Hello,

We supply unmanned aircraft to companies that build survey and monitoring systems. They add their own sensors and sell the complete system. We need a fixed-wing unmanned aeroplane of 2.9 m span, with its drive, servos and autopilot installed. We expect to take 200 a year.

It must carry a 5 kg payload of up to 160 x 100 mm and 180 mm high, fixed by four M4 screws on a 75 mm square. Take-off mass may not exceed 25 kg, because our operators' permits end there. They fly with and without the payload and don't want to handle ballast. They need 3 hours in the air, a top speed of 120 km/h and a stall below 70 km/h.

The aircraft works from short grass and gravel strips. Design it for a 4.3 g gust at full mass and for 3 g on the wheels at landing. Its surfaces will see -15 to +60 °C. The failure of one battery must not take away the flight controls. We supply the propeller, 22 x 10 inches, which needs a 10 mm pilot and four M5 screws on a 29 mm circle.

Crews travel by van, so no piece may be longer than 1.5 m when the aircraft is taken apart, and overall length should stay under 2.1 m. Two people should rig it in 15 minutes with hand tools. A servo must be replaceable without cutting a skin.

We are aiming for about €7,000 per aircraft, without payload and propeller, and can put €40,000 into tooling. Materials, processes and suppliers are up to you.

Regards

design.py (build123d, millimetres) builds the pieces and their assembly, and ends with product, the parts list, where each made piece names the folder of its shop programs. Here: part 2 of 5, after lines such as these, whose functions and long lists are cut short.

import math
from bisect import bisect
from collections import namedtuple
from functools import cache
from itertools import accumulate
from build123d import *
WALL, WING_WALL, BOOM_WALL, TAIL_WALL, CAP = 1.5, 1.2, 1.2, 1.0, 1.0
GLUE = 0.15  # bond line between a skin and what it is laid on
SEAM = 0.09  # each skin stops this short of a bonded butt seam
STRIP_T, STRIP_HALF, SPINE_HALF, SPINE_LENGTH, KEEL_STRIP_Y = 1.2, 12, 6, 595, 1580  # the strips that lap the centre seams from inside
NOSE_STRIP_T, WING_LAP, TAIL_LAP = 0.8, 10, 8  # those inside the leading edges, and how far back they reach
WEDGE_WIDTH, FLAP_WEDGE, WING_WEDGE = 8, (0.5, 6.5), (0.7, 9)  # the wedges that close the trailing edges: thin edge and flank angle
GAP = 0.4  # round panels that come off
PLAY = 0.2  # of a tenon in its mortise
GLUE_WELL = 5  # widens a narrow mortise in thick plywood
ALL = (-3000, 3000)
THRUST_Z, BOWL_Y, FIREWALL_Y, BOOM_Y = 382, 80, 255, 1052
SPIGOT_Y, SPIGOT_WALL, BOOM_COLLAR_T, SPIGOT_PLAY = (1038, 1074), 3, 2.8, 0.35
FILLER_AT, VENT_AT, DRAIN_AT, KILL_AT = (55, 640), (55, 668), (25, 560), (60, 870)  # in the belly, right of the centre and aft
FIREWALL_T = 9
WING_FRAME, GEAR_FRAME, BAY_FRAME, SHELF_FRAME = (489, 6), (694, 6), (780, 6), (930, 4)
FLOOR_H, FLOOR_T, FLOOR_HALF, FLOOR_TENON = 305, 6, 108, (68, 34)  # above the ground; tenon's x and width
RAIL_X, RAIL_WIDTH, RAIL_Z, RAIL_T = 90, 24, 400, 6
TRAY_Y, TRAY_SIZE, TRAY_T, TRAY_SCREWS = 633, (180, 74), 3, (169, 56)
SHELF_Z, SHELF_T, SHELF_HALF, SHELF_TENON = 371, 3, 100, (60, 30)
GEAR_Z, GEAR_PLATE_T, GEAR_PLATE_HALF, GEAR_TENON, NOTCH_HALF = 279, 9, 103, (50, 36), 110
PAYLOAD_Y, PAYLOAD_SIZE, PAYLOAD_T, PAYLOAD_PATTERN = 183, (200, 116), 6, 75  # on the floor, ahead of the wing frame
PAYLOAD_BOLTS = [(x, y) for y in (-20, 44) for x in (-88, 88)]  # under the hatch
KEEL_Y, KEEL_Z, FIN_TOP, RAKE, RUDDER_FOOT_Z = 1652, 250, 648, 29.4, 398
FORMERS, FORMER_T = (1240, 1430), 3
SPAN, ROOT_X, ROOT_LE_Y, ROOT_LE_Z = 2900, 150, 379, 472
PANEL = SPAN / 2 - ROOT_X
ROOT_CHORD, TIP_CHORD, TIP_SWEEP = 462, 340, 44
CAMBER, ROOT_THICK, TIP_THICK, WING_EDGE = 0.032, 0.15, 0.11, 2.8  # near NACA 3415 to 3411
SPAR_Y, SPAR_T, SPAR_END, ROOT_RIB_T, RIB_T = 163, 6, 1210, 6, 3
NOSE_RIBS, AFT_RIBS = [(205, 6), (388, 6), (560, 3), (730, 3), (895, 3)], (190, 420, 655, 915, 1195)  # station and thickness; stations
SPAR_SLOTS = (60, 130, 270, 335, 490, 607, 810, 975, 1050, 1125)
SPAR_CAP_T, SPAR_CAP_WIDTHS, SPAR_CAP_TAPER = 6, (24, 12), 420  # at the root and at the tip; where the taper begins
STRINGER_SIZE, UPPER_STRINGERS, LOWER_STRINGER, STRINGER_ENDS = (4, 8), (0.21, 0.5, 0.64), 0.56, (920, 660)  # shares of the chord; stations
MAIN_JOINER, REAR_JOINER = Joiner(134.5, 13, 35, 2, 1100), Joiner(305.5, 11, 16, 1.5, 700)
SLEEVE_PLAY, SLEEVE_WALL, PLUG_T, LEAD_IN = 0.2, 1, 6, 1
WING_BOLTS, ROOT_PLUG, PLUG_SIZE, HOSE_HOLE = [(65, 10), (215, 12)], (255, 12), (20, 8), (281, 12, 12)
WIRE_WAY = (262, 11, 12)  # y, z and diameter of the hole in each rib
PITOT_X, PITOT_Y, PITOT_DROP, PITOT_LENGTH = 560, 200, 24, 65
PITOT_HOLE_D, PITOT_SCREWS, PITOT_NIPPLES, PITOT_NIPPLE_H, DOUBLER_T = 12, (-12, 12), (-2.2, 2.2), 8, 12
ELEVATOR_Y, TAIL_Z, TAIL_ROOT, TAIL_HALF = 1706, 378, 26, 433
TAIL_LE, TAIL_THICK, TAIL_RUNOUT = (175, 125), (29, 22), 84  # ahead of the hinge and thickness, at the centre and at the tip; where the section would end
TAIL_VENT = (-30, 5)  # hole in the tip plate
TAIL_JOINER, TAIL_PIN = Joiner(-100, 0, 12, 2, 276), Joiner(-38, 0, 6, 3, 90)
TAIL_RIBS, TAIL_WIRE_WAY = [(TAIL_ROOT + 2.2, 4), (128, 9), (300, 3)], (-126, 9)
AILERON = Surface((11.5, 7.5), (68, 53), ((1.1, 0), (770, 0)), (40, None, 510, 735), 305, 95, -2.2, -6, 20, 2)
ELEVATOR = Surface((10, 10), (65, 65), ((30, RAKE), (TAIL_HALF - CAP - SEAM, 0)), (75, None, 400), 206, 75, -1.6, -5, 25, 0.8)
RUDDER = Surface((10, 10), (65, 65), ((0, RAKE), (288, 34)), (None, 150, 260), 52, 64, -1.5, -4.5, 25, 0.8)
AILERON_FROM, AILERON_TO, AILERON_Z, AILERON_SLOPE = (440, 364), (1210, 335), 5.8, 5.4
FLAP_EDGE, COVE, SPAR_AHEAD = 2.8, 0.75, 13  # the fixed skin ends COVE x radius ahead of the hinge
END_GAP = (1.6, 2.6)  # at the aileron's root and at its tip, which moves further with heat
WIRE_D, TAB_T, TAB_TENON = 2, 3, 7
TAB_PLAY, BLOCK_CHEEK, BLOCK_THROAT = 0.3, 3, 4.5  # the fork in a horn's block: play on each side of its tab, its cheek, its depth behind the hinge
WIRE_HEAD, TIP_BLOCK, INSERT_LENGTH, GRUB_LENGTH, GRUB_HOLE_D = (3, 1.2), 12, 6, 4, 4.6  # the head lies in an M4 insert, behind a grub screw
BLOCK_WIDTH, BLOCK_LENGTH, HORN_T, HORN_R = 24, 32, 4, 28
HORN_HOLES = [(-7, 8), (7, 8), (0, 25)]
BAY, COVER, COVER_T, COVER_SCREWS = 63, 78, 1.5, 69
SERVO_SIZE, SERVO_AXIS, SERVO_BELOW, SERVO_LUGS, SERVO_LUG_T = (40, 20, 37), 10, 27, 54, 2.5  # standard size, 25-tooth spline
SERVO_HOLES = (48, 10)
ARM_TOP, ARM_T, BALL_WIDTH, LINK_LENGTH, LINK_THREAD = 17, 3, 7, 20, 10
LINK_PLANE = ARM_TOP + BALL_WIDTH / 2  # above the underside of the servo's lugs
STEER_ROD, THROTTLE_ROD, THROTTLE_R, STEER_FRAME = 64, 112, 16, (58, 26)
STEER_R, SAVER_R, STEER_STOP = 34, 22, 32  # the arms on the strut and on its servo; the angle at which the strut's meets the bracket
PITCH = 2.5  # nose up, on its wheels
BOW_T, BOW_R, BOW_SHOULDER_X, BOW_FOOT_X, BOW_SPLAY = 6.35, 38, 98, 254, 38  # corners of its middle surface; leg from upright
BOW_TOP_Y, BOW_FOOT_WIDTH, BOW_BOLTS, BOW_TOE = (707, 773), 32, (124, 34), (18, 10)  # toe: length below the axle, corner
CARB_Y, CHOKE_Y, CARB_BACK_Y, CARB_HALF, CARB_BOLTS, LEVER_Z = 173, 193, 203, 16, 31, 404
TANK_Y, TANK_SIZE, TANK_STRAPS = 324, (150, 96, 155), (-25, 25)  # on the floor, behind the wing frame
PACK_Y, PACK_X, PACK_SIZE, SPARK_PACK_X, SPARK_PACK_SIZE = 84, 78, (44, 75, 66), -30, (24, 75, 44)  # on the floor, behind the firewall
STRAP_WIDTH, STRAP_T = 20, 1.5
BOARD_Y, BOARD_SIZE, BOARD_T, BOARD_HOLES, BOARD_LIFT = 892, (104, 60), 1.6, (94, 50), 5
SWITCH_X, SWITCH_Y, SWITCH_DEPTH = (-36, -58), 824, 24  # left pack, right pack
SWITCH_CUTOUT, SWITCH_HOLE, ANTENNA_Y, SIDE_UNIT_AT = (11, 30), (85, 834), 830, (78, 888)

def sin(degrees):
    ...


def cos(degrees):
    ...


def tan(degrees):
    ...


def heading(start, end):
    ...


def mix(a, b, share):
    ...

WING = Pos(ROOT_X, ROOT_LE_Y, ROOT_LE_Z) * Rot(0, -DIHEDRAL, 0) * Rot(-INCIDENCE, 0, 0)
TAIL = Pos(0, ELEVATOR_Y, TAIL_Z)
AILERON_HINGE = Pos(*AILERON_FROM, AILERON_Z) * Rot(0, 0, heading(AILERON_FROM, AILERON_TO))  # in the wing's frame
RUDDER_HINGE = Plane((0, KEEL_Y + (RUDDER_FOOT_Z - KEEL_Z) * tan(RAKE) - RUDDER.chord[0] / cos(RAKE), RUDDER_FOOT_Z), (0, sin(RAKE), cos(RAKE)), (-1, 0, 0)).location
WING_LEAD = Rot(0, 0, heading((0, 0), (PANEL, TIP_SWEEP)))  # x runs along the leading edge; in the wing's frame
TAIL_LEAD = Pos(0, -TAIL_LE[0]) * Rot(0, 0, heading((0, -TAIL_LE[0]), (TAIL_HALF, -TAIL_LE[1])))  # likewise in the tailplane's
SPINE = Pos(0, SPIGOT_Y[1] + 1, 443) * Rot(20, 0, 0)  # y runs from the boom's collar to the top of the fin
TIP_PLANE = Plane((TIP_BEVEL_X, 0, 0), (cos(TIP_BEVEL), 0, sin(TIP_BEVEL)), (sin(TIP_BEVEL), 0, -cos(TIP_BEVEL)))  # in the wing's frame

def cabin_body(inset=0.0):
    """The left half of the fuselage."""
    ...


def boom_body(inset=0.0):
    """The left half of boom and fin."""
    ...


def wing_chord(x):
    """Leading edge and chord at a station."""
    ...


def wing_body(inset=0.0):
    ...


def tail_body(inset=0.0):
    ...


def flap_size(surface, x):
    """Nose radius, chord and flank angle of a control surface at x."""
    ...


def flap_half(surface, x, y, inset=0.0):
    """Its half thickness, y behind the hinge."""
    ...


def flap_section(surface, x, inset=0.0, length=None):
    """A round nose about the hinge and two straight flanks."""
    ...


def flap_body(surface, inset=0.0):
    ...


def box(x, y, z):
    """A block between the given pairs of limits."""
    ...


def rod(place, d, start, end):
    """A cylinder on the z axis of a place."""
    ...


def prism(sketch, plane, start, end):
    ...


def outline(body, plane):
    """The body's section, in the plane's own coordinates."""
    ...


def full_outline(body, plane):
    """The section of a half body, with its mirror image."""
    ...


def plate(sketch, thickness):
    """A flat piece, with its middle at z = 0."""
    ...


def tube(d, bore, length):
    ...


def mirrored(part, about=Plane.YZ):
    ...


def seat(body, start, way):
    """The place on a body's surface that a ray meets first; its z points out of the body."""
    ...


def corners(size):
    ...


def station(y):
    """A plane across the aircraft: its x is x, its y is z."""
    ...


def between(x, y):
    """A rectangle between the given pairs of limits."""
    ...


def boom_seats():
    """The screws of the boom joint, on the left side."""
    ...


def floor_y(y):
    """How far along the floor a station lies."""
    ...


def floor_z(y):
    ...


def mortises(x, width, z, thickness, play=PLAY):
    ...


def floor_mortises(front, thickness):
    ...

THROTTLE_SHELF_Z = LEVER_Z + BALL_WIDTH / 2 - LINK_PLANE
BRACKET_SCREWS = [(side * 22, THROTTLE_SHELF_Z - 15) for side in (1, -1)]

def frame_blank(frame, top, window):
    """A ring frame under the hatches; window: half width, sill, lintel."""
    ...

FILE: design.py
def strip_notch(frame):
    """Where a belly strip passes under a frame."""
    top = seat(cabin_body(WALL + GLUE + STRIP_T), (STRIP_HALF, sum(frame), 0), (0, 0, 1)).position.Z
    return between((-STRIP_HALF - PLAY, STRIP_HALF + PLAY), (0, top + 0.1))


def make_wing_frame():
    sill = floor_z(WING_FRAME[0]) - FLOOR_T - 0.05
    with BuildSketch() as frame:
        add(frame_blank(WING_FRAME, 496, (RAIL_X - 7, sill, 458)))
        add(between((-FLOOR_HALF - PLAY, FLOOR_HALF + PLAY), (sill, sill + 50)), mode=Mode.SUBTRACT)
        add([*mortises(RAIL_X + 6, 12, RAIL_Z, RAIL_T), strip_notch(WING_FRAME)], mode=Mode.SUBTRACT)
        with Locations((112, 372), (-112, 372), (112, 435), (-112, 435)):
            Circle(16, mode=Mode.SUBTRACT)
        with Locations((45, sill - 22), (-45, sill - 22)):
            SlotOverall(64, 18, mode=Mode.SUBTRACT)
    return plate(frame.sketch, WING_FRAME[1])


def make_gear_frame():
    with BuildSketch() as frame:
        add(frame_blank(GEAR_FRAME, 482, (RAIL_X - 10, 322, 455)))
        add(floor_mortises(*GEAR_FRAME) + mortises(RAIL_X + 6, 12, RAIL_Z, RAIL_T) + mortises(*GEAR_TENON, GEAR_Z, GEAR_PLATE_T), mode=Mode.SUBTRACT)
        with Locations((107, 355), (-107, 355), (105, 436), (-105, 436)):
            Circle(15, mode=Mode.SUBTRACT)
    return plate(frame.sketch, GEAR_FRAME[1])


def make_bay_frame():
    with BuildSketch() as frame:
        add(frame_blank(BAY_FRAME, 466, (100, SHELF_Z + 16, 450)))
        add(mortises(*GEAR_TENON, GEAR_Z, GEAR_PLATE_T) + mortises(*SHELF_TENON, SHELF_Z, SHELF_T), mode=Mode.SUBTRACT)
        with Locations([(side * SHELF_TENON[0], SHELF_Z + SHELF_T / 2) for side in (1, -1)]):
            Circle(GLUE_WELL / 2, mode=Mode.SUBTRACT)
        with Locations((0, 331)):
            RectangleRounded(196, 52, 22, mode=Mode.SUBTRACT)
    return plate(frame.sketch, BAY_FRAME[1])


def make_shelf_frame():
    with BuildSketch() as frame:
        add(frame_blank(SHELF_FRAME, SHELF_Z + 14, (72, 298, SHELF_Z - 12)))
        add([*mortises(*SHELF_TENON, SHELF_Z, SHELF_T), strip_notch(SHELF_FRAME)], mode=Mode.SUBTRACT)
    return plate(frame.sketch, SHELF_FRAME[1])


def tenoned(half, front, rear, tenon, lengths):
    """A panel between two frames, with two tenons at each end."""
    with BuildSketch() as panel:
        add(between((-half, half), (front, rear)))
        add([between((side * tenon[0] - tenon[1] / 2, side * tenon[0] + tenon[1] / 2), (front - lengths[0], rear + lengths[1])) for side in (1, -1)])
    return panel.sketch


STRAPPED = [*(((0, TANK_Y + y), TANK_SIZE) for y in TANK_STRAPS), *(((side * PACK_X, PACK_Y), PACK_SIZE) for side in (1, -1)), ((SPARK_PACK_X, PACK_Y), SPARK_PACK_SIZE)]
PAYLOAD_HOLES = [(x, PAYLOAD_Y + y) for x, y in PAYLOAD_BOLTS]
STEER_SERVO = (STEER_R - SAVER_R, STEER_ROD)


def servo_cutout():
    """Hole and pilot holes for a servo whose output is at the origin."""
    with BuildSketch() as cutout:
        with Locations((SERVO_SIZE[0] / 2 - SERVO_AXIS, 0)):
            Rectangle(SERVO_SIZE[0] + 0.6, SERVO_SIZE[1] + 0.6)
            with Locations(corners(SERVO_HOLES)):
                Circle(1.1)
    return cutout.sketch


def steering_seat(margin):
    with BuildSketch() as window:
        with Locations(Pos(STEER_SERVO) * Pos(0, SERVO_SIZE[0] / 2 - SERVO_AXIS)):
            RectangleRounded(*(size + 2 * margin for size in STEER_FRAME), 3 + margin, rotation=90)
    return window.sketch


def make_steering_servo_frame():
    """It fills a window of the floor and takes the servo's screws; its flange is bonded underneath."""
    with BuildPart() as frame:
        extrude(steering_seat(0), amount=-FLOOR_T)
        extrude(Plane.XY.offset(-FLOOR_T) * steering_seat(3), amount=-2)
        extrude(Pos(STEER_SERVO) * Rot(0, 0, 90) * servo_cutout(), amount=-10, mode=Mode.SUBTRACT)
    return frame.part


def make_payload_floor():
    with BuildSketch() as floor:
        add(tenoned(FLOOR_HALF, floor_y(FIREWALL_Y + FIREWALL_T) + 0.02, floor_y(GEAR_FRAME[0]) - FLOOR_T * tan(PITCH) - 0.02, FLOOR_TENON, (FIREWALL_T - 0.3, GEAR_FRAME[1])))
        add(steering_seat(0.3), mode=Mode.SUBTRACT)
        with Locations([(x + side * (size[0] + STRAP_T) / 2, y) for (x, y), size in STRAPPED for side in (1, -1)]):
            SlotOverall(STRAP_WIDTH + 4, 4.5, rotation=90, mode=Mode.SUBTRACT)
        with Locations((0, PAYLOAD_Y)):  # room for the payload's nuts and straps
            RectangleRounded(140, 94, 10, mode=Mode.SUBTRACT)
        with Locations(PAYLOAD_HOLES):
            Circle(3.8, mode=Mode.SUBTRACT)
        with Locations([(side * x, y) for x, y in ((36, TANK_Y), (46, floor_y((FILLER_AT[1] + VENT_AT[1]) / 2))) for side in (1, -1)]):
            RectangleRounded(56, 56, 12, mode=Mode.SUBTRACT)
    return plate(floor.sketch, FLOOR_T)


def make_payload_plate():
    """The payload is screwed (M4 on a 75 square, as VESA 75) or strapped to it on the bench, and both are lowered through the hatch."""
    with BuildSketch() as panel:
        RectangleRounded(*PAYLOAD_SIZE, 14)
        Circle(30, mode=Mode.SUBTRACT)
        for places, d in ((PAYLOAD_BOLTS, 6.6), (corners((PAYLOAD_PATTERN, PAYLOAD_PATTERN)), 4.5)):
            with Locations(places):
                Circle(d / 2, mode=Mode.SUBTRACT)
        with Locations(corners((124, 48))):
            SlotOverall(STRAP_WIDTH + 8, 4.5, rotation=90, mode=Mode.SUBTRACT)
    return plate(panel.sketch, PAYLOAD_T)


GEAR_BOLTS = [(x, sum(BOW_TOP_Y) / 2 + y) for x, y in corners(BOW_BOLTS)]
TRAY_HOLES = [(x, TRAY_Y + y) for x, y in corners(TRAY_SCREWS)]
BOARD_SCREWS = [(x, BOARD_Y + y) for x, y in corners(BOARD_HOLES)]


def make_gear_plate():
    with BuildSketch() as panel:
        add(tenoned(GEAR_PLATE_HALF, sum(GEAR_FRAME), BAY_FRAME[0], GEAR_TENON, (GEAR_FRAME[1], BAY_FRAME[1])))
        with Locations(GEAR_BOLTS):
            Circle(3.8, mode=Mode.SUBTRACT)
    return plate(panel.sketch, GEAR_PLATE_T)


def make_tray_rail():
    with BuildSketch() as rail:
        add(between((RAIL_X - RAIL_WIDTH / 2, RAIL_X + RAIL_WIDTH / 2), (sum(WING_FRAME), GEAR_FRAME[0])))
        add(between((RAIL_X, RAIL_X + RAIL_WIDTH / 2), (WING_FRAME[0], sum(GEAR_FRAME))))
        with Locations(TRAY_HOLES):
            Circle(1.05, mode=Mode.SUBTRACT)
    return plate(rail.sketch, RAIL_T)


def make_avionics_tray():
    with BuildSketch() as tray:
        with Locations((0, TRAY_Y)):
            RectangleRounded(*TRAY_SIZE, 4)
            RectangleRounded(40, 44, 10, mode=Mode.SUBTRACT)
        with Locations(TRAY_HOLES):
            Circle(1.6, mode=Mode.SUBTRACT)
    return plate(tray.sketch, TRAY_T)


def make_shelf():
    with BuildSketch() as shelf:
        add(tenoned(SHELF_HALF, sum(BAY_FRAME), SHELF_FRAME[0], SHELF_TENON, (BAY_FRAME[1], SHELF_FRAME[1])))
        with Locations(BOARD_SCREWS):
            Circle(2.1, mode=Mode.SUBTRACT)
        with Locations((0, BOARD_Y)):
            RectangleRounded(72, 40, 10, mode=Mode.SUBTRACT)
        with Locations([(x, SWITCH_Y) for x in SWITCH_X]):
            Rectangle(*SWITCH_CUTOUT, mode=Mode.SUBTRACT)
        with Locations([(side * SWITCH_HOLE[0], SWITCH_HOLE[1]) for side in (1, -1)]):  # leads from the switches
            SlotOverall(30, 16, rotation=90, mode=Mode.SUBTRACT)
    return plate(shelf.sketch, SHELF_T)


def make_throttle_servo_bracket():
    back, axis = FIREWALL_Y + FIREWALL_T, CARB_Y + THROTTLE_ROD
    with BuildPart() as bracket:
        add(box((-15, 15), (back, axis + 40), (THROTTLE_SHELF_Z - 7, THROTTLE_SHELF_Z)))
        add(box((-28, 28), (back, back + 3), (THROTTLE_SHELF_Z - 24, THROTTLE_SHELF_Z)))
        for x in (-15, 12):
            with BuildSketch(Plane.YZ.offset(x)):
                Polygon((back, THROTTLE_SHELF_Z - 24), (back + 3, THROTTLE_SHELF_Z - 24), (axis + 40, THROTTLE_SHELF_Z - 7), (back, THROTTLE_SHELF_Z - 7), align=None)
            extrude(amount=3)
        add(prism(Pos(0, axis) * Rot(0, 0, 90) * servo_cutout(), Plane.XY, THROTTLE_SHELF_Z - 9, THROTTLE_SHELF_Z), mode=Mode.SUBTRACT)
        add([rod(station(back).location * Pos(at), 3.2, -4, 0) for at in BRACKET_SCREWS], mode=Mode.SUBTRACT)
    return bracket.part


# ================================================================ control surfaces
def horn_x(surface):
    return surface.link - BALL_WIDTH / 2 - HORN_T / 2


def tab_stations(surface):
    """The tab that has no station of its own stands in the fork of the horn's block, and alone keeps the surface from sliding along its wire."""
    return [horn_x(surface) - BLOCK_WIDTH / 2 - TAB_PLAY - TAB_T / 2 if x is None else x for x in surface.tabs]


def rib_stations(surface):
    """A rib carries the wire outboard of each other tab, and inboard of the last. These hinges float."""
    stations, step = [x for x in surface.tabs if x is not None], TAB_T / 2 + surface.room + RIB_T / 2
    return [x + step for x in stations[:-1]] + [stations[-1] - step]


def flap_plan(surface):
    (root, root_slant), (tip, tip_slant) = surface.ends
    with BuildSketch() as plan:
        Polygon((root - 15 * tan(root_slant), -15), (tip - 15 * tan(tip_slant), -15),
                (tip + surface.chord[1] * tan(tip_slant), surface.chord[1]), (root + surface.chord[0] * tan(root_slant), surface.chord[0]), align=None)
        with Locations([(x, -10 - 0.25 * flap_size(surface, x)[0]) for x in tab_stations(surface)]):
            RectangleRounded(TAB_T + 2 * surface.room, 20, 2.1, mode=Mode.SUBTRACT)
        with Locations([(horn_x(surface) + x, y) for x, y in HORN_HOLES]):
            Circle(1.25, mode=Mode.SUBTRACT)
    return plan.sketch


def skin(body, wall, plan, side):
    """The half above (1) or below (-1) the body's middle plane, trimmed to its plan."""
    with BuildPart() as half:
        add(prism(plan, Plane.XY, side * SEAM, side * 100))
        add(body(0.0), mode=Mode.INTERSECT)
        add(body(wall), mode=Mode.SUBTRACT)
    return half.part


def flap_skin(surface, side):
    """Each of a surface's two skins serves, turned over, as the other one on the right side."""
    return skin(lambda inset: flap_body(surface, inset), TAIL_WALL, flap_plan(surface), side)


def make_aileron_skin_a():
    return flap_skin(AILERON, 1)


def make_aileron_skin_b():
    return mirrored(make_aileron_skin_a(), Plane.XY)


def make_elevator_skin_a():
    return mirrored(make_elevator_skin_b(), Plane.XY)


def make_elevator_skin_b():
    return flap_skin(ELEVATOR, -1)


def make_right_rudder_skin():
    return flap_skin(RUDDER, 1)


def make_left_rudder_skin():
    return flap_skin(RUDDER, -1)


def flap_rib(surface, x):
    with BuildSketch() as rib:
        add(flap_section(surface, x, TAIL_WALL + GLUE, 0.72 * flap_size(surface, x)[1]))
        Circle(WIRE_D / 2 + 0.05, mode=Mode.SUBTRACT)
    return plate(rib.sketch, RIB_T)


def make_aileron_rib_1():
    return flap_rib(AILERON, rib_stations(AILERON)[0])


def make_aileron_rib_2():
    return flap_rib(AILERON, rib_stations(AILERON)[1])


def make_aileron_rib_3():
    return flap_rib(AILERON, rib_stations(AILERON)[2])


def make_tail_surface_rib():
    return flap_rib(ELEVATOR, rib_stations(ELEVATOR)[0])


def end_plane(surface, end):
    x, slant = surface.ends[end]
    return Plane((x, 0, 0), (sin(slant), cos(slant), 0), (cos(slant), -sin(slant), 0))


def cap_place(surface, end):
    return end_plane(surface, end).offset((SEAM + CAP / 2) * (1 if end else -1)).location


def flap_cap(surface, end):
    with BuildSketch() as cap:
        add(outline(flap_body(surface), end_plane(surface, end)))
        add(between((surface.chord[end] / cos(surface.ends[end][1]), 200), ALL), mode=Mode.SUBTRACT)
        d, slant = GRUB_HOLE_D if end else WIRE_D + 0.5, surface.ends[end][1]  # the hinge wire goes in at the tip, and is pushed out from the root
        Circle(round(d / cos(slant) + CAP * tan(slant), 1) / 2, mode=Mode.SUBTRACT)
    return plate(cap.sketch, CAP)


def make_aileron_root_cap():
    return flap_cap(AILERON, 0)


def make_aileron_tip_cap():
    return flap_cap(AILERON, 1)


def make_tail_surface_root_cap():
    return flap_cap(ELEVATOR, 0)


def make_elevator_tip_cap():
    return flap_cap(ELEVATOR, 1)


def make_rudder_top_cap():
    return flap_cap(RUDDER, 1)


def horn_block(surface):  # hard point for the horn's screws, with a fork for the tab beside it
    fork, radius = TAB_T + 2 * TAB_PLAY, flap_size(surface, horn_x(surface))[0]
    with BuildPart() as slot:  # its mouth is flared all round
        with BuildSketch():
            Polygon((0, 0), (fork / 2, 0), (fork / 2, radius - 4), (fork / 2 + 2, radius + 2), (0, radius + 2), align=None)
            mirror(about=Plane.YZ)
        revolve(axis=Axis.X)
        split(bisect_by=Plane.XZ.offset(-BLOCK_THROAT), keep=Keep.TOP)
    with BuildPart() as block:
        extrude(Plane.YZ.offset(BLOCK_WIDTH / 2) * flap_section(surface, horn_x(surface), TAIL_WALL + GLUE, BLOCK_LENGTH), amount=-BLOCK_WIDTH - fork - BLOCK_CHEEK)
        add(Pos(-(BLOCK_WIDTH + fork) / 2, 0) * slot.part, mode=Mode.SUBTRACT)
        add(rod(Plane.YZ.location, WIRE_D + 0.3, -20, 20), mode=Mode.SUBTRACT)
        add([rod(Pos(at), 1.7, -20, 20) for at in HORN_HOLES], mode=Mode.SUBTRACT)
    return block.part


def make_aileron_horn_block():
    return horn_block(AILERON)


def make_tail_horn_block():
    return horn_block(ELEVATOR)


def horn_face(surface):
    """The level face of the horn's foot, on which its screws bear."""
    return -flap_size(surface, horn_x(surface))[0] - 1.6


def horn(surface):
    flank = lambda y: -flap_half(surface, horn_x(surface), y, -0.06)
    face = horn_face(surface)
    with BuildPart() as lever:
        with BuildSketch(Plane.YZ):
            Polygon((3.5, face), (29, face), (29, flank(29)), (3.5, flank(3.5)), align=None)
        extrude(amount=11, both=True)
        with BuildSketch():
            Polygon((-11, 3.5), (11, 3.5), (11, 12), (4, 29), (-4, 29), (-11, 12), align=None)
        extrude(amount=-30, mode=Mode.INTERSECT)
        with BuildSketch(Plane.YZ):
            Polygon((-4.2, -HORN_R + 1.6), (3.2, -HORN_R - 3.1), (20, face), (3.5, face), align=None)
            with Locations((0, -HORN_R)):
                Circle(4.6)
                Circle(1.6, mode=Mode.SUBTRACT)
        extrude(amount=HORN_T / 2, both=True)
        add([rod(Pos(at), 2.5, face - 0.01, 0) for at in HORN_HOLES], mode=Mode.SUBTRACT)
    return lever.part


def make_aileron_horn():
    return horn(AILERON)


def make_tail_horn():
    return horn(ELEVATOR)


def make_hinge_tab():
    with BuildSketch() as tab:
        Polygon((-SPAR_AHEAD, -5.3), (0, -3.5), (0, 3.5), (-SPAR_AHEAD, 5.3), align=None)
        add(between((-SPAR_AHEAD - 7, -SPAR_AHEAD), (-TAB_TENON / 2, TAB_TENON / 2)))
        Circle(3.5)
        Circle(WIRE_D / 2 + 0.1, mode=Mode.SUBTRACT)
    return plate(tab.sketch, TAB_T)


def tip_block_x(surface):
    """Its outer face, just inside the tip's cap."""
    x, slant = surface.ends[1]
    return x - PLAY - surface.radius[1] * tan(slant)


def tip_block(surface):  # the hinge wire's head lies on the floor of the insert's hole
    with BuildPart() as block:
        extrude(Plane.YZ * flap_section(surface, surface.ends[1][0], TAIL_WALL + GLUE, 8), amount=-TIP_BLOCK)
        add([rod(Plane.YZ.location, 5, -INSERT_LENGTH, 0), rod(Plane.YZ.location, WIRE_D + 0.3, -TIP_BLOCK, 0)], mode=Mode.SUBTRACT)
    return block.part


def make_aileron_tip_block():
    return tip_block(AILERON)


def make_tail_tip_block():
    return tip_block(ELEVATOR)


def wedge_section(thin, flank):
    thick = thin / 2 + WEDGE_WIDTH * tan(flank)
    return [(0, -thin / 2), (0, thin / 2), (-WEDGE_WIDTH, thick), (-WEDGE_WIDTH, -thick)]


def wedge(span, size):  # both skins are bonded onto it along the trailing edge
    with BuildPart() as strip:
        with BuildSketch(Plane.YZ):
            Polygon(*wedge_section(*size), align=None)
        extrude(amount=math.floor(span[1] - span[0]))
    return strip.part


def wedge_span(surface):
    (root, root_slant), (tip, tip_slant) = surface.ends
    return root + surface.chord[0] * tan(root_slant) + 0.5, tip + (surface.chord[1] - WEDGE_WIDTH) * tan(tip_slant) - 1


def wedge_place(surface):
    start, end = ((x, flap_size(surface, x)[1] - 0.1) for x in wedge_span(surface))
    return Pos(start) * Rot(0, 0, heading(start, end))


def make_aileron_wedge():
    return wedge(wedge_span(AILERON), FLAP_WEDGE)


def make_elevator_wedge():
    return wedge(wedge_span(ELEVATOR), FLAP_WEDGE)


def make_rudder_wedge():
    return wedge(wedge_span(RUDDER), FLAP_WEDGE)


def hinge_wire(surface):
    """Its head bears on z = 0."""
    length = round(tip_block_x(surface) - INSERT_LENGTH - tab_stations(surface)[0] + 10)
    with BuildPart() as wire:
        add([rod(Location(), WIRE_D, -length, 0), rod(Location(), WIRE_HEAD[0], 0, WIRE_HEAD[1])])
        chamfer(wire.edges().sort_by(Axis.Z)[0], 0.3)
    return wire.part


def make_aileron_hinge_wire():
    return hinge_wire(AILERON)


def make_elevator_hinge_wire():
    return hinge_wire(ELEVATOR)


def make_rudder_hinge_wire():
    return hinge_wire(RUDDER)


# ================================================================ servo bays, in the frame of their hinge
def servo_y(surface):
    return -math.sqrt(surface.rod**2 - surface.servo_z**2)


def bay_centre(surface):
    return Pos(surface.link - LINK_PLANE, servo_y(surface) - SERVO_SIZE[0] / 2 + SERVO_AXIS)


def bay_cutout(surface):
    with BuildSketch() as cutout:
        with Locations(bay_centre(surface)):
            RectangleRounded(BAY, BAY, 4)
            with Locations(corners((COVER_SCREWS, COVER_SCREWS))):
                Circle(1.6)
    return cutout.sketch


def host(surface, inset):
    """The wing, tailplane or fin that carries a surface, as seen from the middle of its servo bay."""
    body = {AILERON: lambda: AILERON_HINGE.inverse() * wing_body(inset), ELEVATOR: lambda: tail_body(inset), RUDDER: lambda: RUDDER_HINGE.inverse() * boom_body(inset)}
    return bay_centre(surface).inverse() * body[surface]()


@cache
def cover_seats(surface):
    outside = host(surface, -COVER_T - 0.05)
    return [Pos(x, y, seat(outside, (x, y, -80), (0, 0, 1)).position.Z - 0.7) * Rot(180, 0, 0) for x, y in corners((COVER_SCREWS, COVER_SCREWS))]


@cache
def servo_cover(surface):
    """It follows the skin, and carries the servo on two posts."""
    with BuildPart() as posts:
        add([box((-10, 0), (side * (SERVO_SIZE[0] / 2 + 0.3), side * (SERVO_LUGS / 2 + 1.5)), (-40, surface.servo_z + 9)) for side in (1, -1)])
    with BuildPart() as cover:
        with BuildSketch():
            RectangleRounded(COVER, COVER, 5)
        extrude(amount=-40)
        add(posts.part)
        add(host(surface, -COVER_T - 0.05), mode=Mode.INTERSECT)
        add(host(surface, -0.05) - posts.part, mode=Mode.SUBTRACT)
        add([rod(place, 7, -1.4, 0) for place in cover_seats(surface)])
        add([rod(place, 3.2, -4, 1) for place in cover_seats(surface)], mode=Mode.SUBTRACT)
        add([rod(Plane.YZ.location * Pos(y, surface.servo_z + z), 2.3, -11, 1) for y, z in corners(SERVO_HOLES)], mode=Mode.SUBTRACT)
        with BuildSketch():  # slot for the arm
            with Locations((ARM_TOP - ARM_T / 2, SERVO_SIZE[0] / 2 - SERVO_AXIS - 1)):
                RectangleRounded(ARM_T + 3, 34, 2)
        extrude(amount=-40, mode=Mode.SUBTRACT)
    return cover.part


@cache
def servo_frame(surface):  # takes the cover's screws behind the skin
    wall = {AILERON: WING_WALL, ELEVATOR: TAIL_WALL, RUDDER: BOOM_WALL}[surface]
    with BuildPart() as frame:
        with BuildSketch(Plane.XY.offset(surface.frame_z)):
            RectangleRounded(COVER, COVER, 5)
            RectangleRounded(BAY, BAY, 4, mode=Mode.SUBTRACT)
            with Locations(corners((COVER_SCREWS, COVER_SCREWS))):
                Circle(1.15, mode=Mode.SUBTRACT)
        extrude(amount=-40)
        add(host(surface, wall + GLUE), mode=Mode.INTERSECT)
    return frame.part


def make_left_aileron_servo_cover():
    return servo_cover(AILERON)


def make_right_aileron_servo_cover():
    return mirrored(servo_cover(AILERON))


def make_left_aileron_servo_frame():
    return servo_frame(AILERON)


def make_right_aileron_servo_frame():
    return mirrored(servo_frame(AILERON))


def make_left_elevator_servo_cover():
    return servo_cover(ELEVATOR)


def make_right_elevator_servo_cover():
    return mirrored(servo_cover(ELEVATOR))


def make_left_elevator_servo_frame():
    return servo_frame(ELEVATOR)


def make_right_elevator_servo_frame():
    return mirrored(servo_frame(ELEVATOR))


def make_rudder_servo_cover():
    return servo_cover(RUDDER)


def make_rudder_servo_frame():
    return servo_frame(RUDDER)


# ================================================================ wing
def trailing_edge(x):
    return sum(wing_chord(x)) - 2


def cove_cutout(surface, start, end):
    """Where the fixed skin is cut away for a control surface."""
    with BuildSketch() as cutout:
        Polygon((start, -COVE * flap_size(surface, start)[0]), (end, -COVE * flap_size(surface, end)[0]), (end, 150), (start, 150), align=None)
        fillet(cutout.vertices(), 3.3)
    return cutout.sketch


AILERON_BAY = (AILERON.ends[0][0] - CAP - END_GAP[0], AILERON.ends[1][0] + CAP + END_GAP[1])


def wing_plan(side, pitot=False):
    flat = Pos(0, 0, -AILERON_Z) * AILERON_HINGE
    with BuildSketch() as plan:
        Polygon((GAP / 2, -10), (PANEL + 10, -10), (PANEL + 10, trailing_edge(PANEL + 10)), (GAP / 2, trailing_edge(0)), align=None)
        add(flat * cove_cutout(AILERON, *AILERON_BAY), mode=Mode.SUBTRACT)
        if side < 0:
            add(flat * bay_cutout(AILERON), mode=Mode.SUBTRACT)
        if pitot:
            with Locations((PITOT_X, PITOT_Y)):
                Circle(PITOT_HOLE_D / 2, mode=Mode.SUBTRACT)
                with Locations([(x, 0) for x in PITOT_SCREWS]):
                    Circle(1.7, mode=Mode.SUBTRACT)
    return plan.sketch


@cache
def wing_skin(side, pitot=False):
    with BuildPart() as half:
        add(skin(wing_body, WING_WALL, wing_plan(side, pitot), side))
        split(bisect_by=TIP_PLANE, keep=Keep.BOTTOM)
    return half.part


def make_left_upper_wing_skin():
    return wing_skin(1)


def make_left_lower_wing_skin():
    return wing_skin(-1)


def make_right_upper_wing_skin():
    return mirrored(wing_skin(1))


def make_right_lower_wing_skin():
    return mirrored(wing_skin(-1, pitot=True))


def make_wing_tip_plate():
    wire = TIP_PLANE.offset(CAP / 2).to_local_coords(Axis(AILERON_HINGE.position, Plane(AILERON_HINGE).x_dir).intersect(TIP_PLANE.offset(CAP / 2)))
    with BuildSketch() as tip:
        add(outline(wing_body(), TIP_PLANE))
        with Locations((wire.X, wire.Y)):  # the hinge wire goes in here
            SlotOverall(14, GRUB_HOLE_D + 0.2, mode=Mode.SUBTRACT)
    return plate(tip.sketch, CAP)


def wing_lead_body(inset):
    return WING_LEAD.inverse() * wing_body(inset)


def nose_strip(body, wall, span, lap):  # both skins are bonded onto it along the leading edge
    with BuildPart() as strip:
        add(body(wall + GLUE))
        add(box(span, (-5, lap), ALL), mode=Mode.INTERSECT)
        add(body(wall + GLUE + NOSE_STRIP_T), mode=Mode.SUBTRACT)
    return strip.part


@cache
def make_left_wing_nose_strip():
    return nose_strip(wing_lead_body, WING_WALL, (ROOT_RIB_T + 1, SPAR_END), WING_LAP)


def make_right_wing_nose_strip():
    return mirrored(make_left_wing_nose_strip())


WING_WEDGE_SPAN = (1, AILERON_FROM[0] - 4)


def wing_wedge_place():
    """It lies on the camber line, which falls toward the trailing edge."""
    start, end = ((x, trailing_edge(x) - 0.1) for x in WING_WEDGE_SPAN)
    fall = 2 * CAMBER / 0.6
    return Pos(*start, fall * (ROOT_CHORD - start[1]) - 0.03) * Rot(0, 0, heading(start, end)) * Rot(-heading((0, 0), (1, fall)), 0, 0)


def make_wing_wedge():
    return wedge(WING_WEDGE_SPAN, WING_WEDGE)


def make_pitot_doubler():  # takes the pitot's screws behind the skin
    with BuildSketch() as doubler:
        RectangleRounded(2 * PITOT_SCREWS[1] + 18, 24, 6)
        Circle(PITOT_HOLE_D / 2, mode=Mode.SUBTRACT)
        with Locations([(x, 0) for x in PITOT_SCREWS]):
            Circle(1.05, mode=Mode.SUBTRACT)
    return plate(doubler.sketch, DOUBLER_T)


STRIP_ROOT = ROOT_RIB_T + 0.3  # caps and stringers begin at the root rib


@cache
def lining(side, start, end):
    """The place of a straight strip inside the upper (1) or lower (-1) skin, between two points of the plan; z points into the skin."""
    first, last = (Plane(seat(wing_body(WING_WALL + GLUE), (*at, side * 100), (0, 0, -side))) for at in (start, end))
    along, normal = (last.origin - first.origin).normalized(), first.z_dir + last.z_dir
    return Plane(first.origin, along, normal - along * normal.dot(along)).location


def spar_cap_places():
    return [lining(side, (STRIP_ROOT, SPAR_Y), (SPAR_END, SPAR_Y)) * Pos(0, 0, -sag) for side, sag in ((1, 0.1), (-1, 0))]


def stringer_places():
    """The three upper ones, then the lower."""
    on_chord = lambda x, share: (x, wing_chord(x)[0] + share * wing_chord(x)[1])
    rows = [(1, share, STRINGER_ENDS[0]) for share in UPPER_STRINGERS] + [(-1, LOWER_STRINGER, STRINGER_ENDS[1])]
    return [lining(side, on_chord(STRIP_ROOT, share), on_chord(end, share)) for side, share, end in rows]


def spar_cap_width(x):
    return mix(*SPAR_CAP_WIDTHS, max(x - SPAR_CAP_TAPER, 0) / (SPAR_END - SPAR_CAP_TAPER))


def make_spar_cap():
    edge = [(x - STRIP_ROOT, spar_cap_width(x) / 2) for x in (STRIP_ROOT, SPAR_CAP_TAPER, SPAR_END)]
    with BuildSketch() as cap:
        Polygon(*((x, -y) for x, y in edge), *edge[::-1], align=None)
    return plate(cap.sketch, SPAR_CAP_T)


def stringer(end):
    with BuildPart() as strip:
        Box(round(end - STRIP_ROOT), *STRINGER_SIZE, align=(Align.MIN, Align.CENTER, Align.CENTER))
    return strip.part


def make_upper_stringer():
    return stringer(STRINGER_ENDS[0])


def make_lower_stringer():
    return stringer(STRINGER_ENDS[1])


def strip_way(place, width, depth, plane):
    """The section of a cap or stringer, with play and open toward the skin."""
    half = width / 2 + PLAY / 2
    return outline(place * box((-20, PANEL), (-half, half), (-depth - GLUE, 20)), plane)


def rib_notches(x):
    plane, (*uppers, lower) = Plane.YZ.offset(x), stringer_places()
    stringers = uppers * (x < STRINGER_ENDS[0]) + [lower] * (x < STRINGER_ENDS[1])
    return [strip_way(place, spar_cap_width(x), SPAR_CAP_T, plane) for place in spar_cap_places()] + [strip_way(place, *STRINGER_SIZE, plane) for place in stringers]

def joiner_axis(joiner):
    """A joiner lies straight across the aircraft."""
    at = (WING * Pos(0, joiner.y, joiner.z)).position
    return Plane((0, at.Y, at.Z), (0, 1, 0), (1, 0, 0)).location


def sleeve_d(joiner):
    return joiner.d + SLEEVE_PLAY + 2 * SLEEVE_WALL


def sleeve_hole(joiner, x):
    """Where a sleeve passes the rib at a station."""
    at = Plane(WING).to_local_coords(Axis(joiner_axis(joiner).position, (1, 0, 0)).intersect(Plane(WING * Plane.YZ.offset(x).location)))
    return Face(Wire.make_circle(sleeve_d(joiner) / 2 + 0.1, Plane((at.Y, at.Z, 0))))


def rib_blank(x, thickness, wall=WING_WALL):
    return outline(wing_body(wall + GLUE), Plane.YZ.offset(x + thickness / 2))


def spar_band(x):
    """Bottom and top of the tenons in the main spar."""
    return mix(2, 2.5, x / PANEL), mix(24, 16.5, x / PANEL)


REAR_SPAR = Plane((0, -SPAR_AHEAD - RIB_T / 2, 0), (1, 0, 0), (0, -1, 0))  # in the frame of a hinge
REAR_TENON = (-2.5, 4)


def rear_spar_at(x):
    """Where the rear spar crosses a station: the wing's y, and the distance along the spar."""
    spar = AILERON_HINGE * REAR_SPAR.location
    along = (x - spar.position.X) / Plane(spar).x_dir.X
    return spar.position.Y + along * Plane(spar).x_dir.Y, along


def root_blank(wall):
    """What the wing's root rib and the fuselage's have in common."""
    with BuildSketch() as rib:
        add(rib_blank(ROOT_RIB_T / 2, ROOT_RIB_T, wall))
        add(between((ROOT_CHORD - 22, 600), ALL), mode=Mode.SUBTRACT)
        with Locations(ROOT_PLUG):
            Rectangle(PLUG_SIZE[0] + PLAY, PLUG_SIZE[1] + PLAY, mode=Mode.SUBTRACT)
        with Locations(HOSE_HOLE[:2]):
            Circle(HOSE_HOLE[2] / 2, mode=Mode.SUBTRACT)
    return rib.sketch


def make_stub_rib():
    with BuildSketch() as rib:
        add(root_blank(WALL))
        add([sleeve_hole(joiner, -ROOT_RIB_T / 2) for joiner in (MAIN_JOINER, REAR_JOINER)], mode=Mode.SUBTRACT)
        with Locations(WING_BOLTS):
            Circle(3.3, mode=Mode.SUBTRACT)
    return plate(rib.sketch, ROOT_RIB_T)


def make_root_rib():
    rear = rear_spar_at(ROOT_RIB_T / 2)[0]
    with BuildSketch() as rib:
        add(root_blank(WING_WALL))
        add([sleeve_hole(joiner, ROOT_RIB_T / 2) for joiner in (MAIN_JOINER, REAR_JOINER)], mode=Mode.SUBTRACT)
        with Locations(WING_BOLTS):
            Circle(3.8, mode=Mode.SUBTRACT)
        with Locations((SPAR_Y, sum(spar_band(0)) / 2)):
            Rectangle(SPAR_T + PLAY, spar_band(0)[1] - spar_band(0)[0] + PLAY, mode=Mode.SUBTRACT)
        with Locations((rear, AILERON_Z + sum(REAR_TENON) / 2)):
            Rectangle(RIB_T + 2 * PLAY, REAR_TENON[1] - REAR_TENON[0] + PLAY, mode=Mode.SUBTRACT)
            Circle(GLUE_WELL / 2, mode=Mode.SUBTRACT)
    return plate(rib.sketch, ROOT_RIB_T)


def nose_rib(x, thickness):
    lead = wing_chord(x)[0]
    with BuildSketch() as rib:
        add(rib_blank(x, thickness))
        add(between((lead + WING_LAP + 1, SPAR_Y - SPAR_T / 2), ALL), mode=Mode.INTERSECT)
        add(rib_notches(x), mode=Mode.SUBTRACT)
        add(between((SPAR_Y - SPAR_T / 2, SPAR_Y + SPAR_T / 2), spar_band(x)))
        if x < MAIN_JOINER.length / 2 - ROOT_X:
            add(sleeve_hole(MAIN_JOINER, x), mode=Mode.SUBTRACT)
        with Locations((lead + 60, 7)):
            SlotOverall(60, mix(30, 14, x / PANEL), mode=Mode.SUBTRACT)
    return plate(rib.sketch, thickness)


def aft_rib(x):
    rear = rear_spar_at(x)[0]
    with BuildSketch() as rib:
        add(rib_blank(x, RIB_T))
        add(between((SPAR_Y + SPAR_T / 2, rear - RIB_T / 2 - 0.07), ALL), mode=Mode.INTERSECT)
        add(rib_notches(x), mode=Mode.SUBTRACT)
        add(between((SPAR_Y - SPAR_T / 2, SPAR_Y + SPAR_T), spar_band(x)))
        add(between((rear - RIB_T, rear + RIB_T / 2 - 0.1), [AILERON_Z + z for z in REAR_TENON]))
        if x < REAR_JOINER.length / 2 - ROOT_X:
            add(sleeve_hole(REAR_JOINER, x), mode=Mode.SUBTRACT)
        with Locations(WIRE_WAY[:2]):
            Circle(WIRE_WAY[2] / 2, mode=Mode.SUBTRACT)
        with Locations((SPAR_Y + 48, mix(14, 10, x / PANEL))):
            SlotOverall(62, mix(30, 12, x / PANEL), mode=Mode.SUBTRACT)
    return plate(rib.sketch, RIB_T)


def make_nose_rib_1():
    return nose_rib(*NOSE_RIBS[0])


def make_nose_rib_2():
    return nose_rib(*NOSE_RIBS[1])


def make_nose_rib_3():
    return nose_rib(*NOSE_RIBS[2])


def make_nose_rib_4():
    return nose_rib(*NOSE_RIBS[3])


def make_nose_rib_5():
    return nose_rib(*NOSE_RIBS[4])


def make_aft_rib_1():
    return aft_rib(AFT_RIBS[0])


def make_aft_rib_2():
    return aft_rib(AFT_RIBS[1])


def make_aft_rib_3():
    return aft_rib(AFT_RIBS[2])


def make_aft_rib_4():
    return aft_rib(AFT_RIBS[3])


def make_aft_rib_5():
    return aft_rib(AFT_RIBS[4])


def mortise(x, thickness, band, play=PLAY):
    return between((x - (thickness + play) / 2, x + (thickness + play) / 2), (band[0] - PLAY / 2, band[1] + PLAY / 2))


def tab_mortises(surface):
    return [mortise(x, TAB_T, (-TAB_TENON / 2, TAB_TENON / 2)) for x in tab_stations(surface)]


def make_main_spar():  # the web between the two caps
    with BuildSketch() as spar:
        add(outline(wing_body(WING_WALL + GLUE), station(SPAR_Y)))
        add(between((ROOT_RIB_T, SPAR_END), ALL), mode=Mode.INTERSECT)
        add([strip_way(place, SPAR_CAP_WIDTHS[0], SPAR_CAP_T, station(SPAR_Y)) for place in spar_cap_places()], mode=Mode.SUBTRACT)
        add(between((0.2, ROOT_RIB_T), spar_band(0)))
        for x, thickness in NOSE_RIBS + [(x, RIB_T) for x in AFT_RIBS]:
            add(mortise(x, thickness, spar_band(x)), mode=Mode.SUBTRACT)
            with Locations((x, sum(spar_band(x)) / 2)):
                Circle(GLUE_WELL / 2, mode=Mode.SUBTRACT)
        with Locations([(x, sum(spar_band(x)) / 2) for x in SPAR_SLOTS]):
            SlotOverall(48, 13, mode=Mode.SUBTRACT)
    return plate(spar.sketch, SPAR_T)


COVE_RIBS = (AILERON_BAY[0] - RIB_T / 2 - 0.1, AILERON_BAY[1] + RIB_T / 2 + 0.1)


def make_rear_spar():
    root = rear_spar_at(ROOT_RIB_T)[1] + 0.07
    with BuildSketch() as spar:
        add(outline(AILERON_HINGE.inverse() * wing_body(WING_WALL + GLUE), REAR_SPAR.offset(-RIB_T / 2)))
        add(between((root, COVE_RIBS[1] + 6), ALL), mode=Mode.INTERSECT)
        add(between((root - ROOT_RIB_T + 0.3, root), REAR_TENON))
        add([mortise(rear_spar_at(x)[1], RIB_T, REAR_TENON, 2 * PLAY) for x in AFT_RIBS], mode=Mode.SUBTRACT)
        add([mortise(x, RIB_T, REAR_TENON) for x in COVE_RIBS] + tab_mortises(AILERON), mode=Mode.SUBTRACT)
    return plate(spar.sketch, RIB_T)


def cove_rib(end):
    """Closes the wing at one end of the aileron."""
    with BuildSketch() as rib:
        add(outline(AILERON_HINGE.inverse() * wing_body(WING_WALL + GLUE), Plane.YZ.offset(COVE_RIBS[end] + RIB_T / 2)))
        add(between((-SPAR_AHEAD, AILERON.chord[end] - 12), ALL), mode=Mode.INTERSECT)
        add(between((-SPAR_AHEAD - RIB_T, -SPAR_AHEAD), REAR_TENON))
        if end:
            Circle(GRUB_HOLE_D / 2, mode=Mode.SUBTRACT)
    return plate(rib.sketch, RIB_T)


def make_inner_cove_rib():
    return cove_rib(0)


def make_outer_cove_rib():
    return cove_rib(1)


def wing_sleeve_span(joiner):
    return ROOT_X + 0.3, joiner.length / 2 + 0.3 + PLUG_T


def sleeve(joiner, length):
    return tube(sleeve_d(joiner), joiner.d + SLEEVE_PLAY, length)


def joiner_tube(joiner):
    with BuildPart() as pipe:
        Cylinder(joiner.d / 2, joiner.length)
        chamfer(pipe.edges().filter_by(GeomType.CIRCLE), LEAD_IN)
        if joiner.d > 2 * joiner.wall:
            Hole(joiner.d / 2 - joiner.wall)
    return pipe.part


def make_main_joiner():
    return joiner_tube(MAIN_JOINER)


def make_rear_joiner():
    return joiner_tube(REAR_JOINER)


def make_main_fuselage_sleeve():
    return sleeve(MAIN_JOINER, 2 * ROOT_X - 1)


def make_rear_fuselage_sleeve():
    return sleeve(REAR_JOINER, 2 * ROOT_X - 1)


def make_main_wing_sleeve():
    return sleeve(MAIN_JOINER, MAIN_JOINER.length / 2 - ROOT_X + PLUG_T)


def make_rear_wing_sleeve():
    return sleeve(REAR_JOINER, REAR_JOINER.length / 2 - ROOT_X + PLUG_T)


def make_main_sleeve_plug():
    return tube(MAIN_JOINER.d, 0, PLUG_T)


def make_rear_sleeve_plug():
    return tube(REAR_JOINER.d, 0, PLUG_T)


# ================================================================ tailplane
TAIL_TIP = TAIL_HALF - CAP - SEAM
TAIL_COVE = -COVE * ELEVATOR.radius[0]
TAIL_TENON = (-4, 4)
TAIL_SCREW_X = TAIL_RIBS[1][0]


def tail_plan(side):
    with BuildSketch() as plan:
        add(between((TAIL_ROOT + GAP, TAIL_TIP), (-TAIL_LE[0] - 10, TAIL_COVE)))
        if side < 0:
            add(bay_cutout(ELEVATOR), mode=Mode.SUBTRACT)
            with Locations((TAIL_SCREW_X, TAIL_JOINER.y)):
                Circle(1.7, mode=Mode.SUBTRACT)
    return plan.sketch


@cache
def make_left_upper_tail_skin():
    return skin(tail_body, TAIL_WALL, tail_plan(1), 1)


@cache
def make_left_lower_tail_skin():
    return skin(tail_body, TAIL_WALL, tail_plan(-1), -1)


def make_right_upper_tail_skin():
    return mirrored(make_left_upper_tail_skin())


def make_right_lower_tail_skin():
    return mirrored(make_left_lower_tail_skin())


def tail_lead_body(inset):
    return TAIL_LEAD.inverse() * tail_body(inset)


def make_tail_nose_strip():
    return nose_strip(tail_lead_body, TAIL_WALL, (TAIL_ROOT + 2, TAIL_TIP), TAIL_LAP)


def make_tail_tip_plate():
    with BuildSketch() as tip:
        add(outline(tail_body(), Plane.YZ.offset(TAIL_TIP)))
        add(between((-ELEVATOR.radius[1] - 1, 200), ALL), mode=Mode.SUBTRACT)
        with Locations((TAIL_VENT[0], 0)):
            Circle(TAIL_VENT[1] / 2, mode=Mode.SUBTRACT)
    return plate(tip.sketch, CAP)


def tail_holes(pin=True):
    """y and diameter of the ways for the joiner's sleeve, the servo lead and the incidence pin."""
    return [(TAIL_JOINER.y, sleeve_d(TAIL_JOINER) + 0.2), TAIL_WIRE_WAY] + [(TAIL_PIN.y, TAIL_PIN.d + 0.2)] * pin


def tail_rib(x, thickness, holes):
    with BuildSketch() as rib:
        add(outline(tail_body(TAIL_WALL + GLUE), Plane.YZ.offset(x + thickness / 2)))
        add(between((TAIL_LAP + 1 - mix(*TAIL_LE, x / TAIL_HALF), -SPAR_AHEAD - RIB_T), ALL), mode=Mode.INTERSECT)
        add(between((-SPAR_AHEAD - RIB_T, -SPAR_AHEAD), TAIL_TENON))
        for y, d in holes:
            with Locations((y, 0)):
                Circle(d / 2, mode=Mode.SUBTRACT)
    return plate(rib.sketch, thickness)


def make_tail_rib_1():
    return tail_rib(*TAIL_RIBS[0], tail_holes())


def make_tail_rib_2():
    with BuildPart() as rib:
        add(tail_rib(*TAIL_RIBS[1], tail_holes(pin=False)))
        add(rod(Plane.XZ.location * Pos(TAIL_JOINER.y, 0), 3.4, 0, 20), mode=Mode.SUBTRACT)  # the screw that keeps the half on its joiner
    return rib.part


def make_tail_rib_3():
    return tail_rib(*TAIL_RIBS[2], [(y, 12) for y in (-100, -75, -50)])


def make_tail_spar():
    with BuildSketch() as spar:
        add(outline(tail_body(TAIL_WALL + GLUE), REAR_SPAR.offset(-RIB_T / 2)))
        add(between((TAIL_ROOT + GAP, TAIL_TIP - 0.2), ALL), mode=Mode.INTERSECT)
        add([mortise(x, t, TAIL_TENON) for x, t in TAIL_RIBS] + tab_mortises(ELEVATOR), mode=Mode.SUBTRACT)
    return plate(spar.sketch, RIB_T)


@cache
def make_left_tail_stub():
    """It is hollow toward the boom, with a web at the sleeve and at the pin."""
    with BuildPart() as pocket:
        add(tail_body(2))
        add(box((0, TAIL_ROOT - WALL), (-300, -SPAR_AHEAD - 2), ALL), mode=Mode.INTERSECT)
        add([box((-5, 40), (y - d / 2 - 2, y + d / 2 + 2), ALL) for y, d in tail_holes()[::2]], mode=Mode.SUBTRACT)
    with BuildPart() as stub:
        add(tail_body())
        add(box((1, TAIL_ROOT), (-300, -SPAR_AHEAD), ALL), mode=Mode.INTERSECT)
        add(pocket.part, mode=Mode.SUBTRACT)
        add(TAIL.inverse() * boom_body(-GLUE), mode=Mode.SUBTRACT)
        add([rod(Plane.YZ.location * Pos(y, 0), d, 0, 40) for y, d in tail_holes()], mode=Mode.SUBTRACT)
    return stub.part


def make_right_tail_stub():
    return mirrored(make_left_tail_stub())


TAIL_SLEEVE = (TAIL_ROOT + GAP, TAIL_JOINER.length / 2 + GAP)


def make_tail_joiner():
    with BuildPart() as joiner:
        add(joiner_tube(TAIL_JOINER))
        add([rod(Plane.XZ.location * Pos(0, side * TAIL_SCREW_X), 3, -20, 20) for side in (1, -1)], mode=Mode.SUBTRACT)  # M3, through both walls
    return joiner.part


def make_tail_sleeve():
    with BuildPart() as pipe:
        add(sleeve(TAIL_JOINER, TAIL_SLEEVE[1] - TAIL_SLEEVE[0]))
        add(rod(Plane.XZ.location * Pos(0, TAIL_SCREW_X - sum(TAIL_SLEEVE) / 2), 3.4, -20, 20), mode=Mode.SUBTRACT)
    return pipe.part


def make_boom_sleeve():
    return sleeve(TAIL_JOINER, 2 * TAIL_ROOT - 1)


def make_tail_pin():  # sets the tailplane's incidence
    return joiner_tube(TAIL_PIN)


# ================================================================ boom and fin
RUDDER_SIDE = Pos(RUDDER_HINGE.position.Y, RUDDER_FOOT_Z) * Rot(0, 0, 90 - RAKE)  # the hinge from the side; y points forward there
SHELF_UNDER_RUDDER = RUDDER_FOOT_Z - 5


def boom_plan(bay):
    """Side view: x is the aircraft's y, y its z."""
    ahead = COVE * RUDDER.radius[0] / cos(RAKE)
    cove = lambda z: (RUDDER_HINGE.position.Y + (z - RUDDER_FOOT_Z) * tan(RAKE) - ahead, z)
    edge = lambda z: (KEEL_Y + (z - KEEL_Z) * tan(RAKE), z)
    with BuildSketch() as plan:
        Polygon((BOOM_Y + GAP / 2, 200), edge(200), edge(SHELF_UNDER_RUDDER), cove(SHELF_UNDER_RUDDER), cove(FIN_TOP), (BOOM_Y + GAP / 2, FIN_TOP), align=None)
        fillet(plan.vertices().sort_by_distance(cove(SHELF_UNDER_RUDDER))[0], 3.3)
        for y, d in tail_holes():
            with Locations((ELEVATOR_Y + y, TAIL_Z)):
                Circle(d / 2, mode=Mode.SUBTRACT)
        if bay:
            add(RUDDER_SIDE * Rot(180, 0, 0) * bay_cutout(RUDDER), mode=Mode.SUBTRACT)
    return plan.sketch


def boom_holes():
    return [(place, 4.5) for place in boom_seats()]


def boom_half(bay):
    with BuildPart() as shell:
        add(boom_body())
        add(prism(boom_plan(bay), Plane.YZ, SEAM, 200), mode=Mode.INTERSECT)
        add(boom_body(BOOM_WALL), mode=Mode.SUBTRACT)
        add([rod(place, d, -4, 2) for place, d in boom_holes()], mode=Mode.SUBTRACT)
    return shell.part


def make_left_boom_shell():
    return boom_half(bay=True)


def make_right_boom_shell():
    return mirrored(boom_half(bay=False))


def whole_boom(inset):
    with BuildPart() as boom:
        add(boom_body(inset))
        add(box((0, 200), ALL, ALL), mode=Mode.INTERSECT)
        mirror(about=Plane.YZ)
    return boom.part


def boom_strip(frame, span, heights):  # both shells are bonded onto it
    with BuildPart() as strip:
        add(box((0, SPINE_HALF), span, heights))
        add(frame.inverse() * boom_body(BOOM_WALL + GLUE), mode=Mode.INTERSECT)
        add(frame.inverse() * boom_body(BOOM_WALL + GLUE + STRIP_T), mode=Mode.SUBTRACT)
        mirror(about=Plane.YZ)
    return strip.part


def make_spine_strip():
    """It runs on up the fin's leading edge."""
    return boom_strip(SPINE, (0, SPINE_LENGTH), (-140, 30))


def make_keel_strip():
    return boom_strip(Location(), (SPIGOT_Y[1] + PLAY, KEEL_STRIP_Y), (0, 330))


def former(y, window):
    with BuildSketch() as ring:
        add(full_outline(boom_body(BOOM_WALL + GLUE), station(y + FORMER_T)))
        add(between(ALL, (420, 700)), mode=Mode.SUBTRACT)
        add(between(ALL, (0, 286)), mode=Mode.SUBTRACT)
        with Locations((0, 349)):
            Ellipse(*window, mode=Mode.SUBTRACT)
    return plate(ring.sketch, FORMER_T)


def make_front_former():
    return former(FORMERS[0], (44, 48))


def make_rear_former():
    return former(FORMERS[1], (20, 42))


def make_fin_post():
    post = Plane(RUDDER_HINGE * REAR_SPAR.offset(-RIB_T / 2).location)
    with BuildSketch() as spar:
        add(outline(boom_body(BOOM_WALL + GLUE), post))
        add(between((-100, (FIN_TOP - RUDDER_FOOT_Z) / cos(RAKE) - 11), (-50, 0)), mode=Mode.INTERSECT)
        mirror(about=Plane.XZ)
        add(tab_mortises(RUDDER), mode=Mode.SUBTRACT)
    return plate(spar.sketch, RIB_T)


def make_fin_top_plate():
    with BuildSketch() as cap:
        add(full_outline(boom_body(), Plane.XY.offset(FIN_TOP)))
        add(between(ALL, (RUDDER_HINGE.position.Y + (FIN_TOP - RUDDER_FOOT_Z) * tan(RAKE) - RUDDER.radius[1] / cos(RAKE) - 2, 3000)), mode=Mode.SUBTRACT)
    return plate(cap.sketch, CAP)


def make_stern_post():  # closes the fin under the rudder and along its trailing edge
    edge = lambda z, ahead=0.3: (KEEL_Y + (z - KEEL_Z) * tan(RAKE) - ahead / cos(RAKE), z)
    post, top = RUDDER.chord[0] + SPAR_AHEAD - 0.2, SHELF_UNDER_RUDDER - 0.2
    with BuildPart() as stern:
        with BuildSketch(Plane.YZ):
            Polygon(edge(272), edge(top), edge(top, post), edge(top - 4, post), edge(top - 4, 14), edge(272, 14), align=None)
        extrude(amount=30)
        add(boom_body(BOOM_WALL + GLUE), mode=Mode.INTERSECT)
        mirror(about=Plane.YZ)
    return stern.part


# ================================================================ main gear
BOW_MID_R = BOW_R + BOW_T / 2
BOW_BENDS = (90 - BOW_SPLAY, BOW_SPLAY)
BOW_SHOULDER = (BOW_SHOULDER_X, GEAR_Z - BOW_T / 2)
BOW_KNEE = (BOW_FOOT_X, BOW_SHOULDER[1] - (BOW_FOOT_X - BOW_SHOULDER_X) / tan(BOW_SPLAY))
BOW_SETBACK = [BOW_MID_R * tan(angle / 2) for angle in BOW_BENDS]
BOW_FLAT = BOW_SHOULDER_X - BOW_SETBACK[0]  # the straight lengths: half the top, the leg, the foot down to the axle
BOW_LEG = math.dist(BOW_SHOULDER, BOW_KNEE) - sum(BOW_SETBACK)
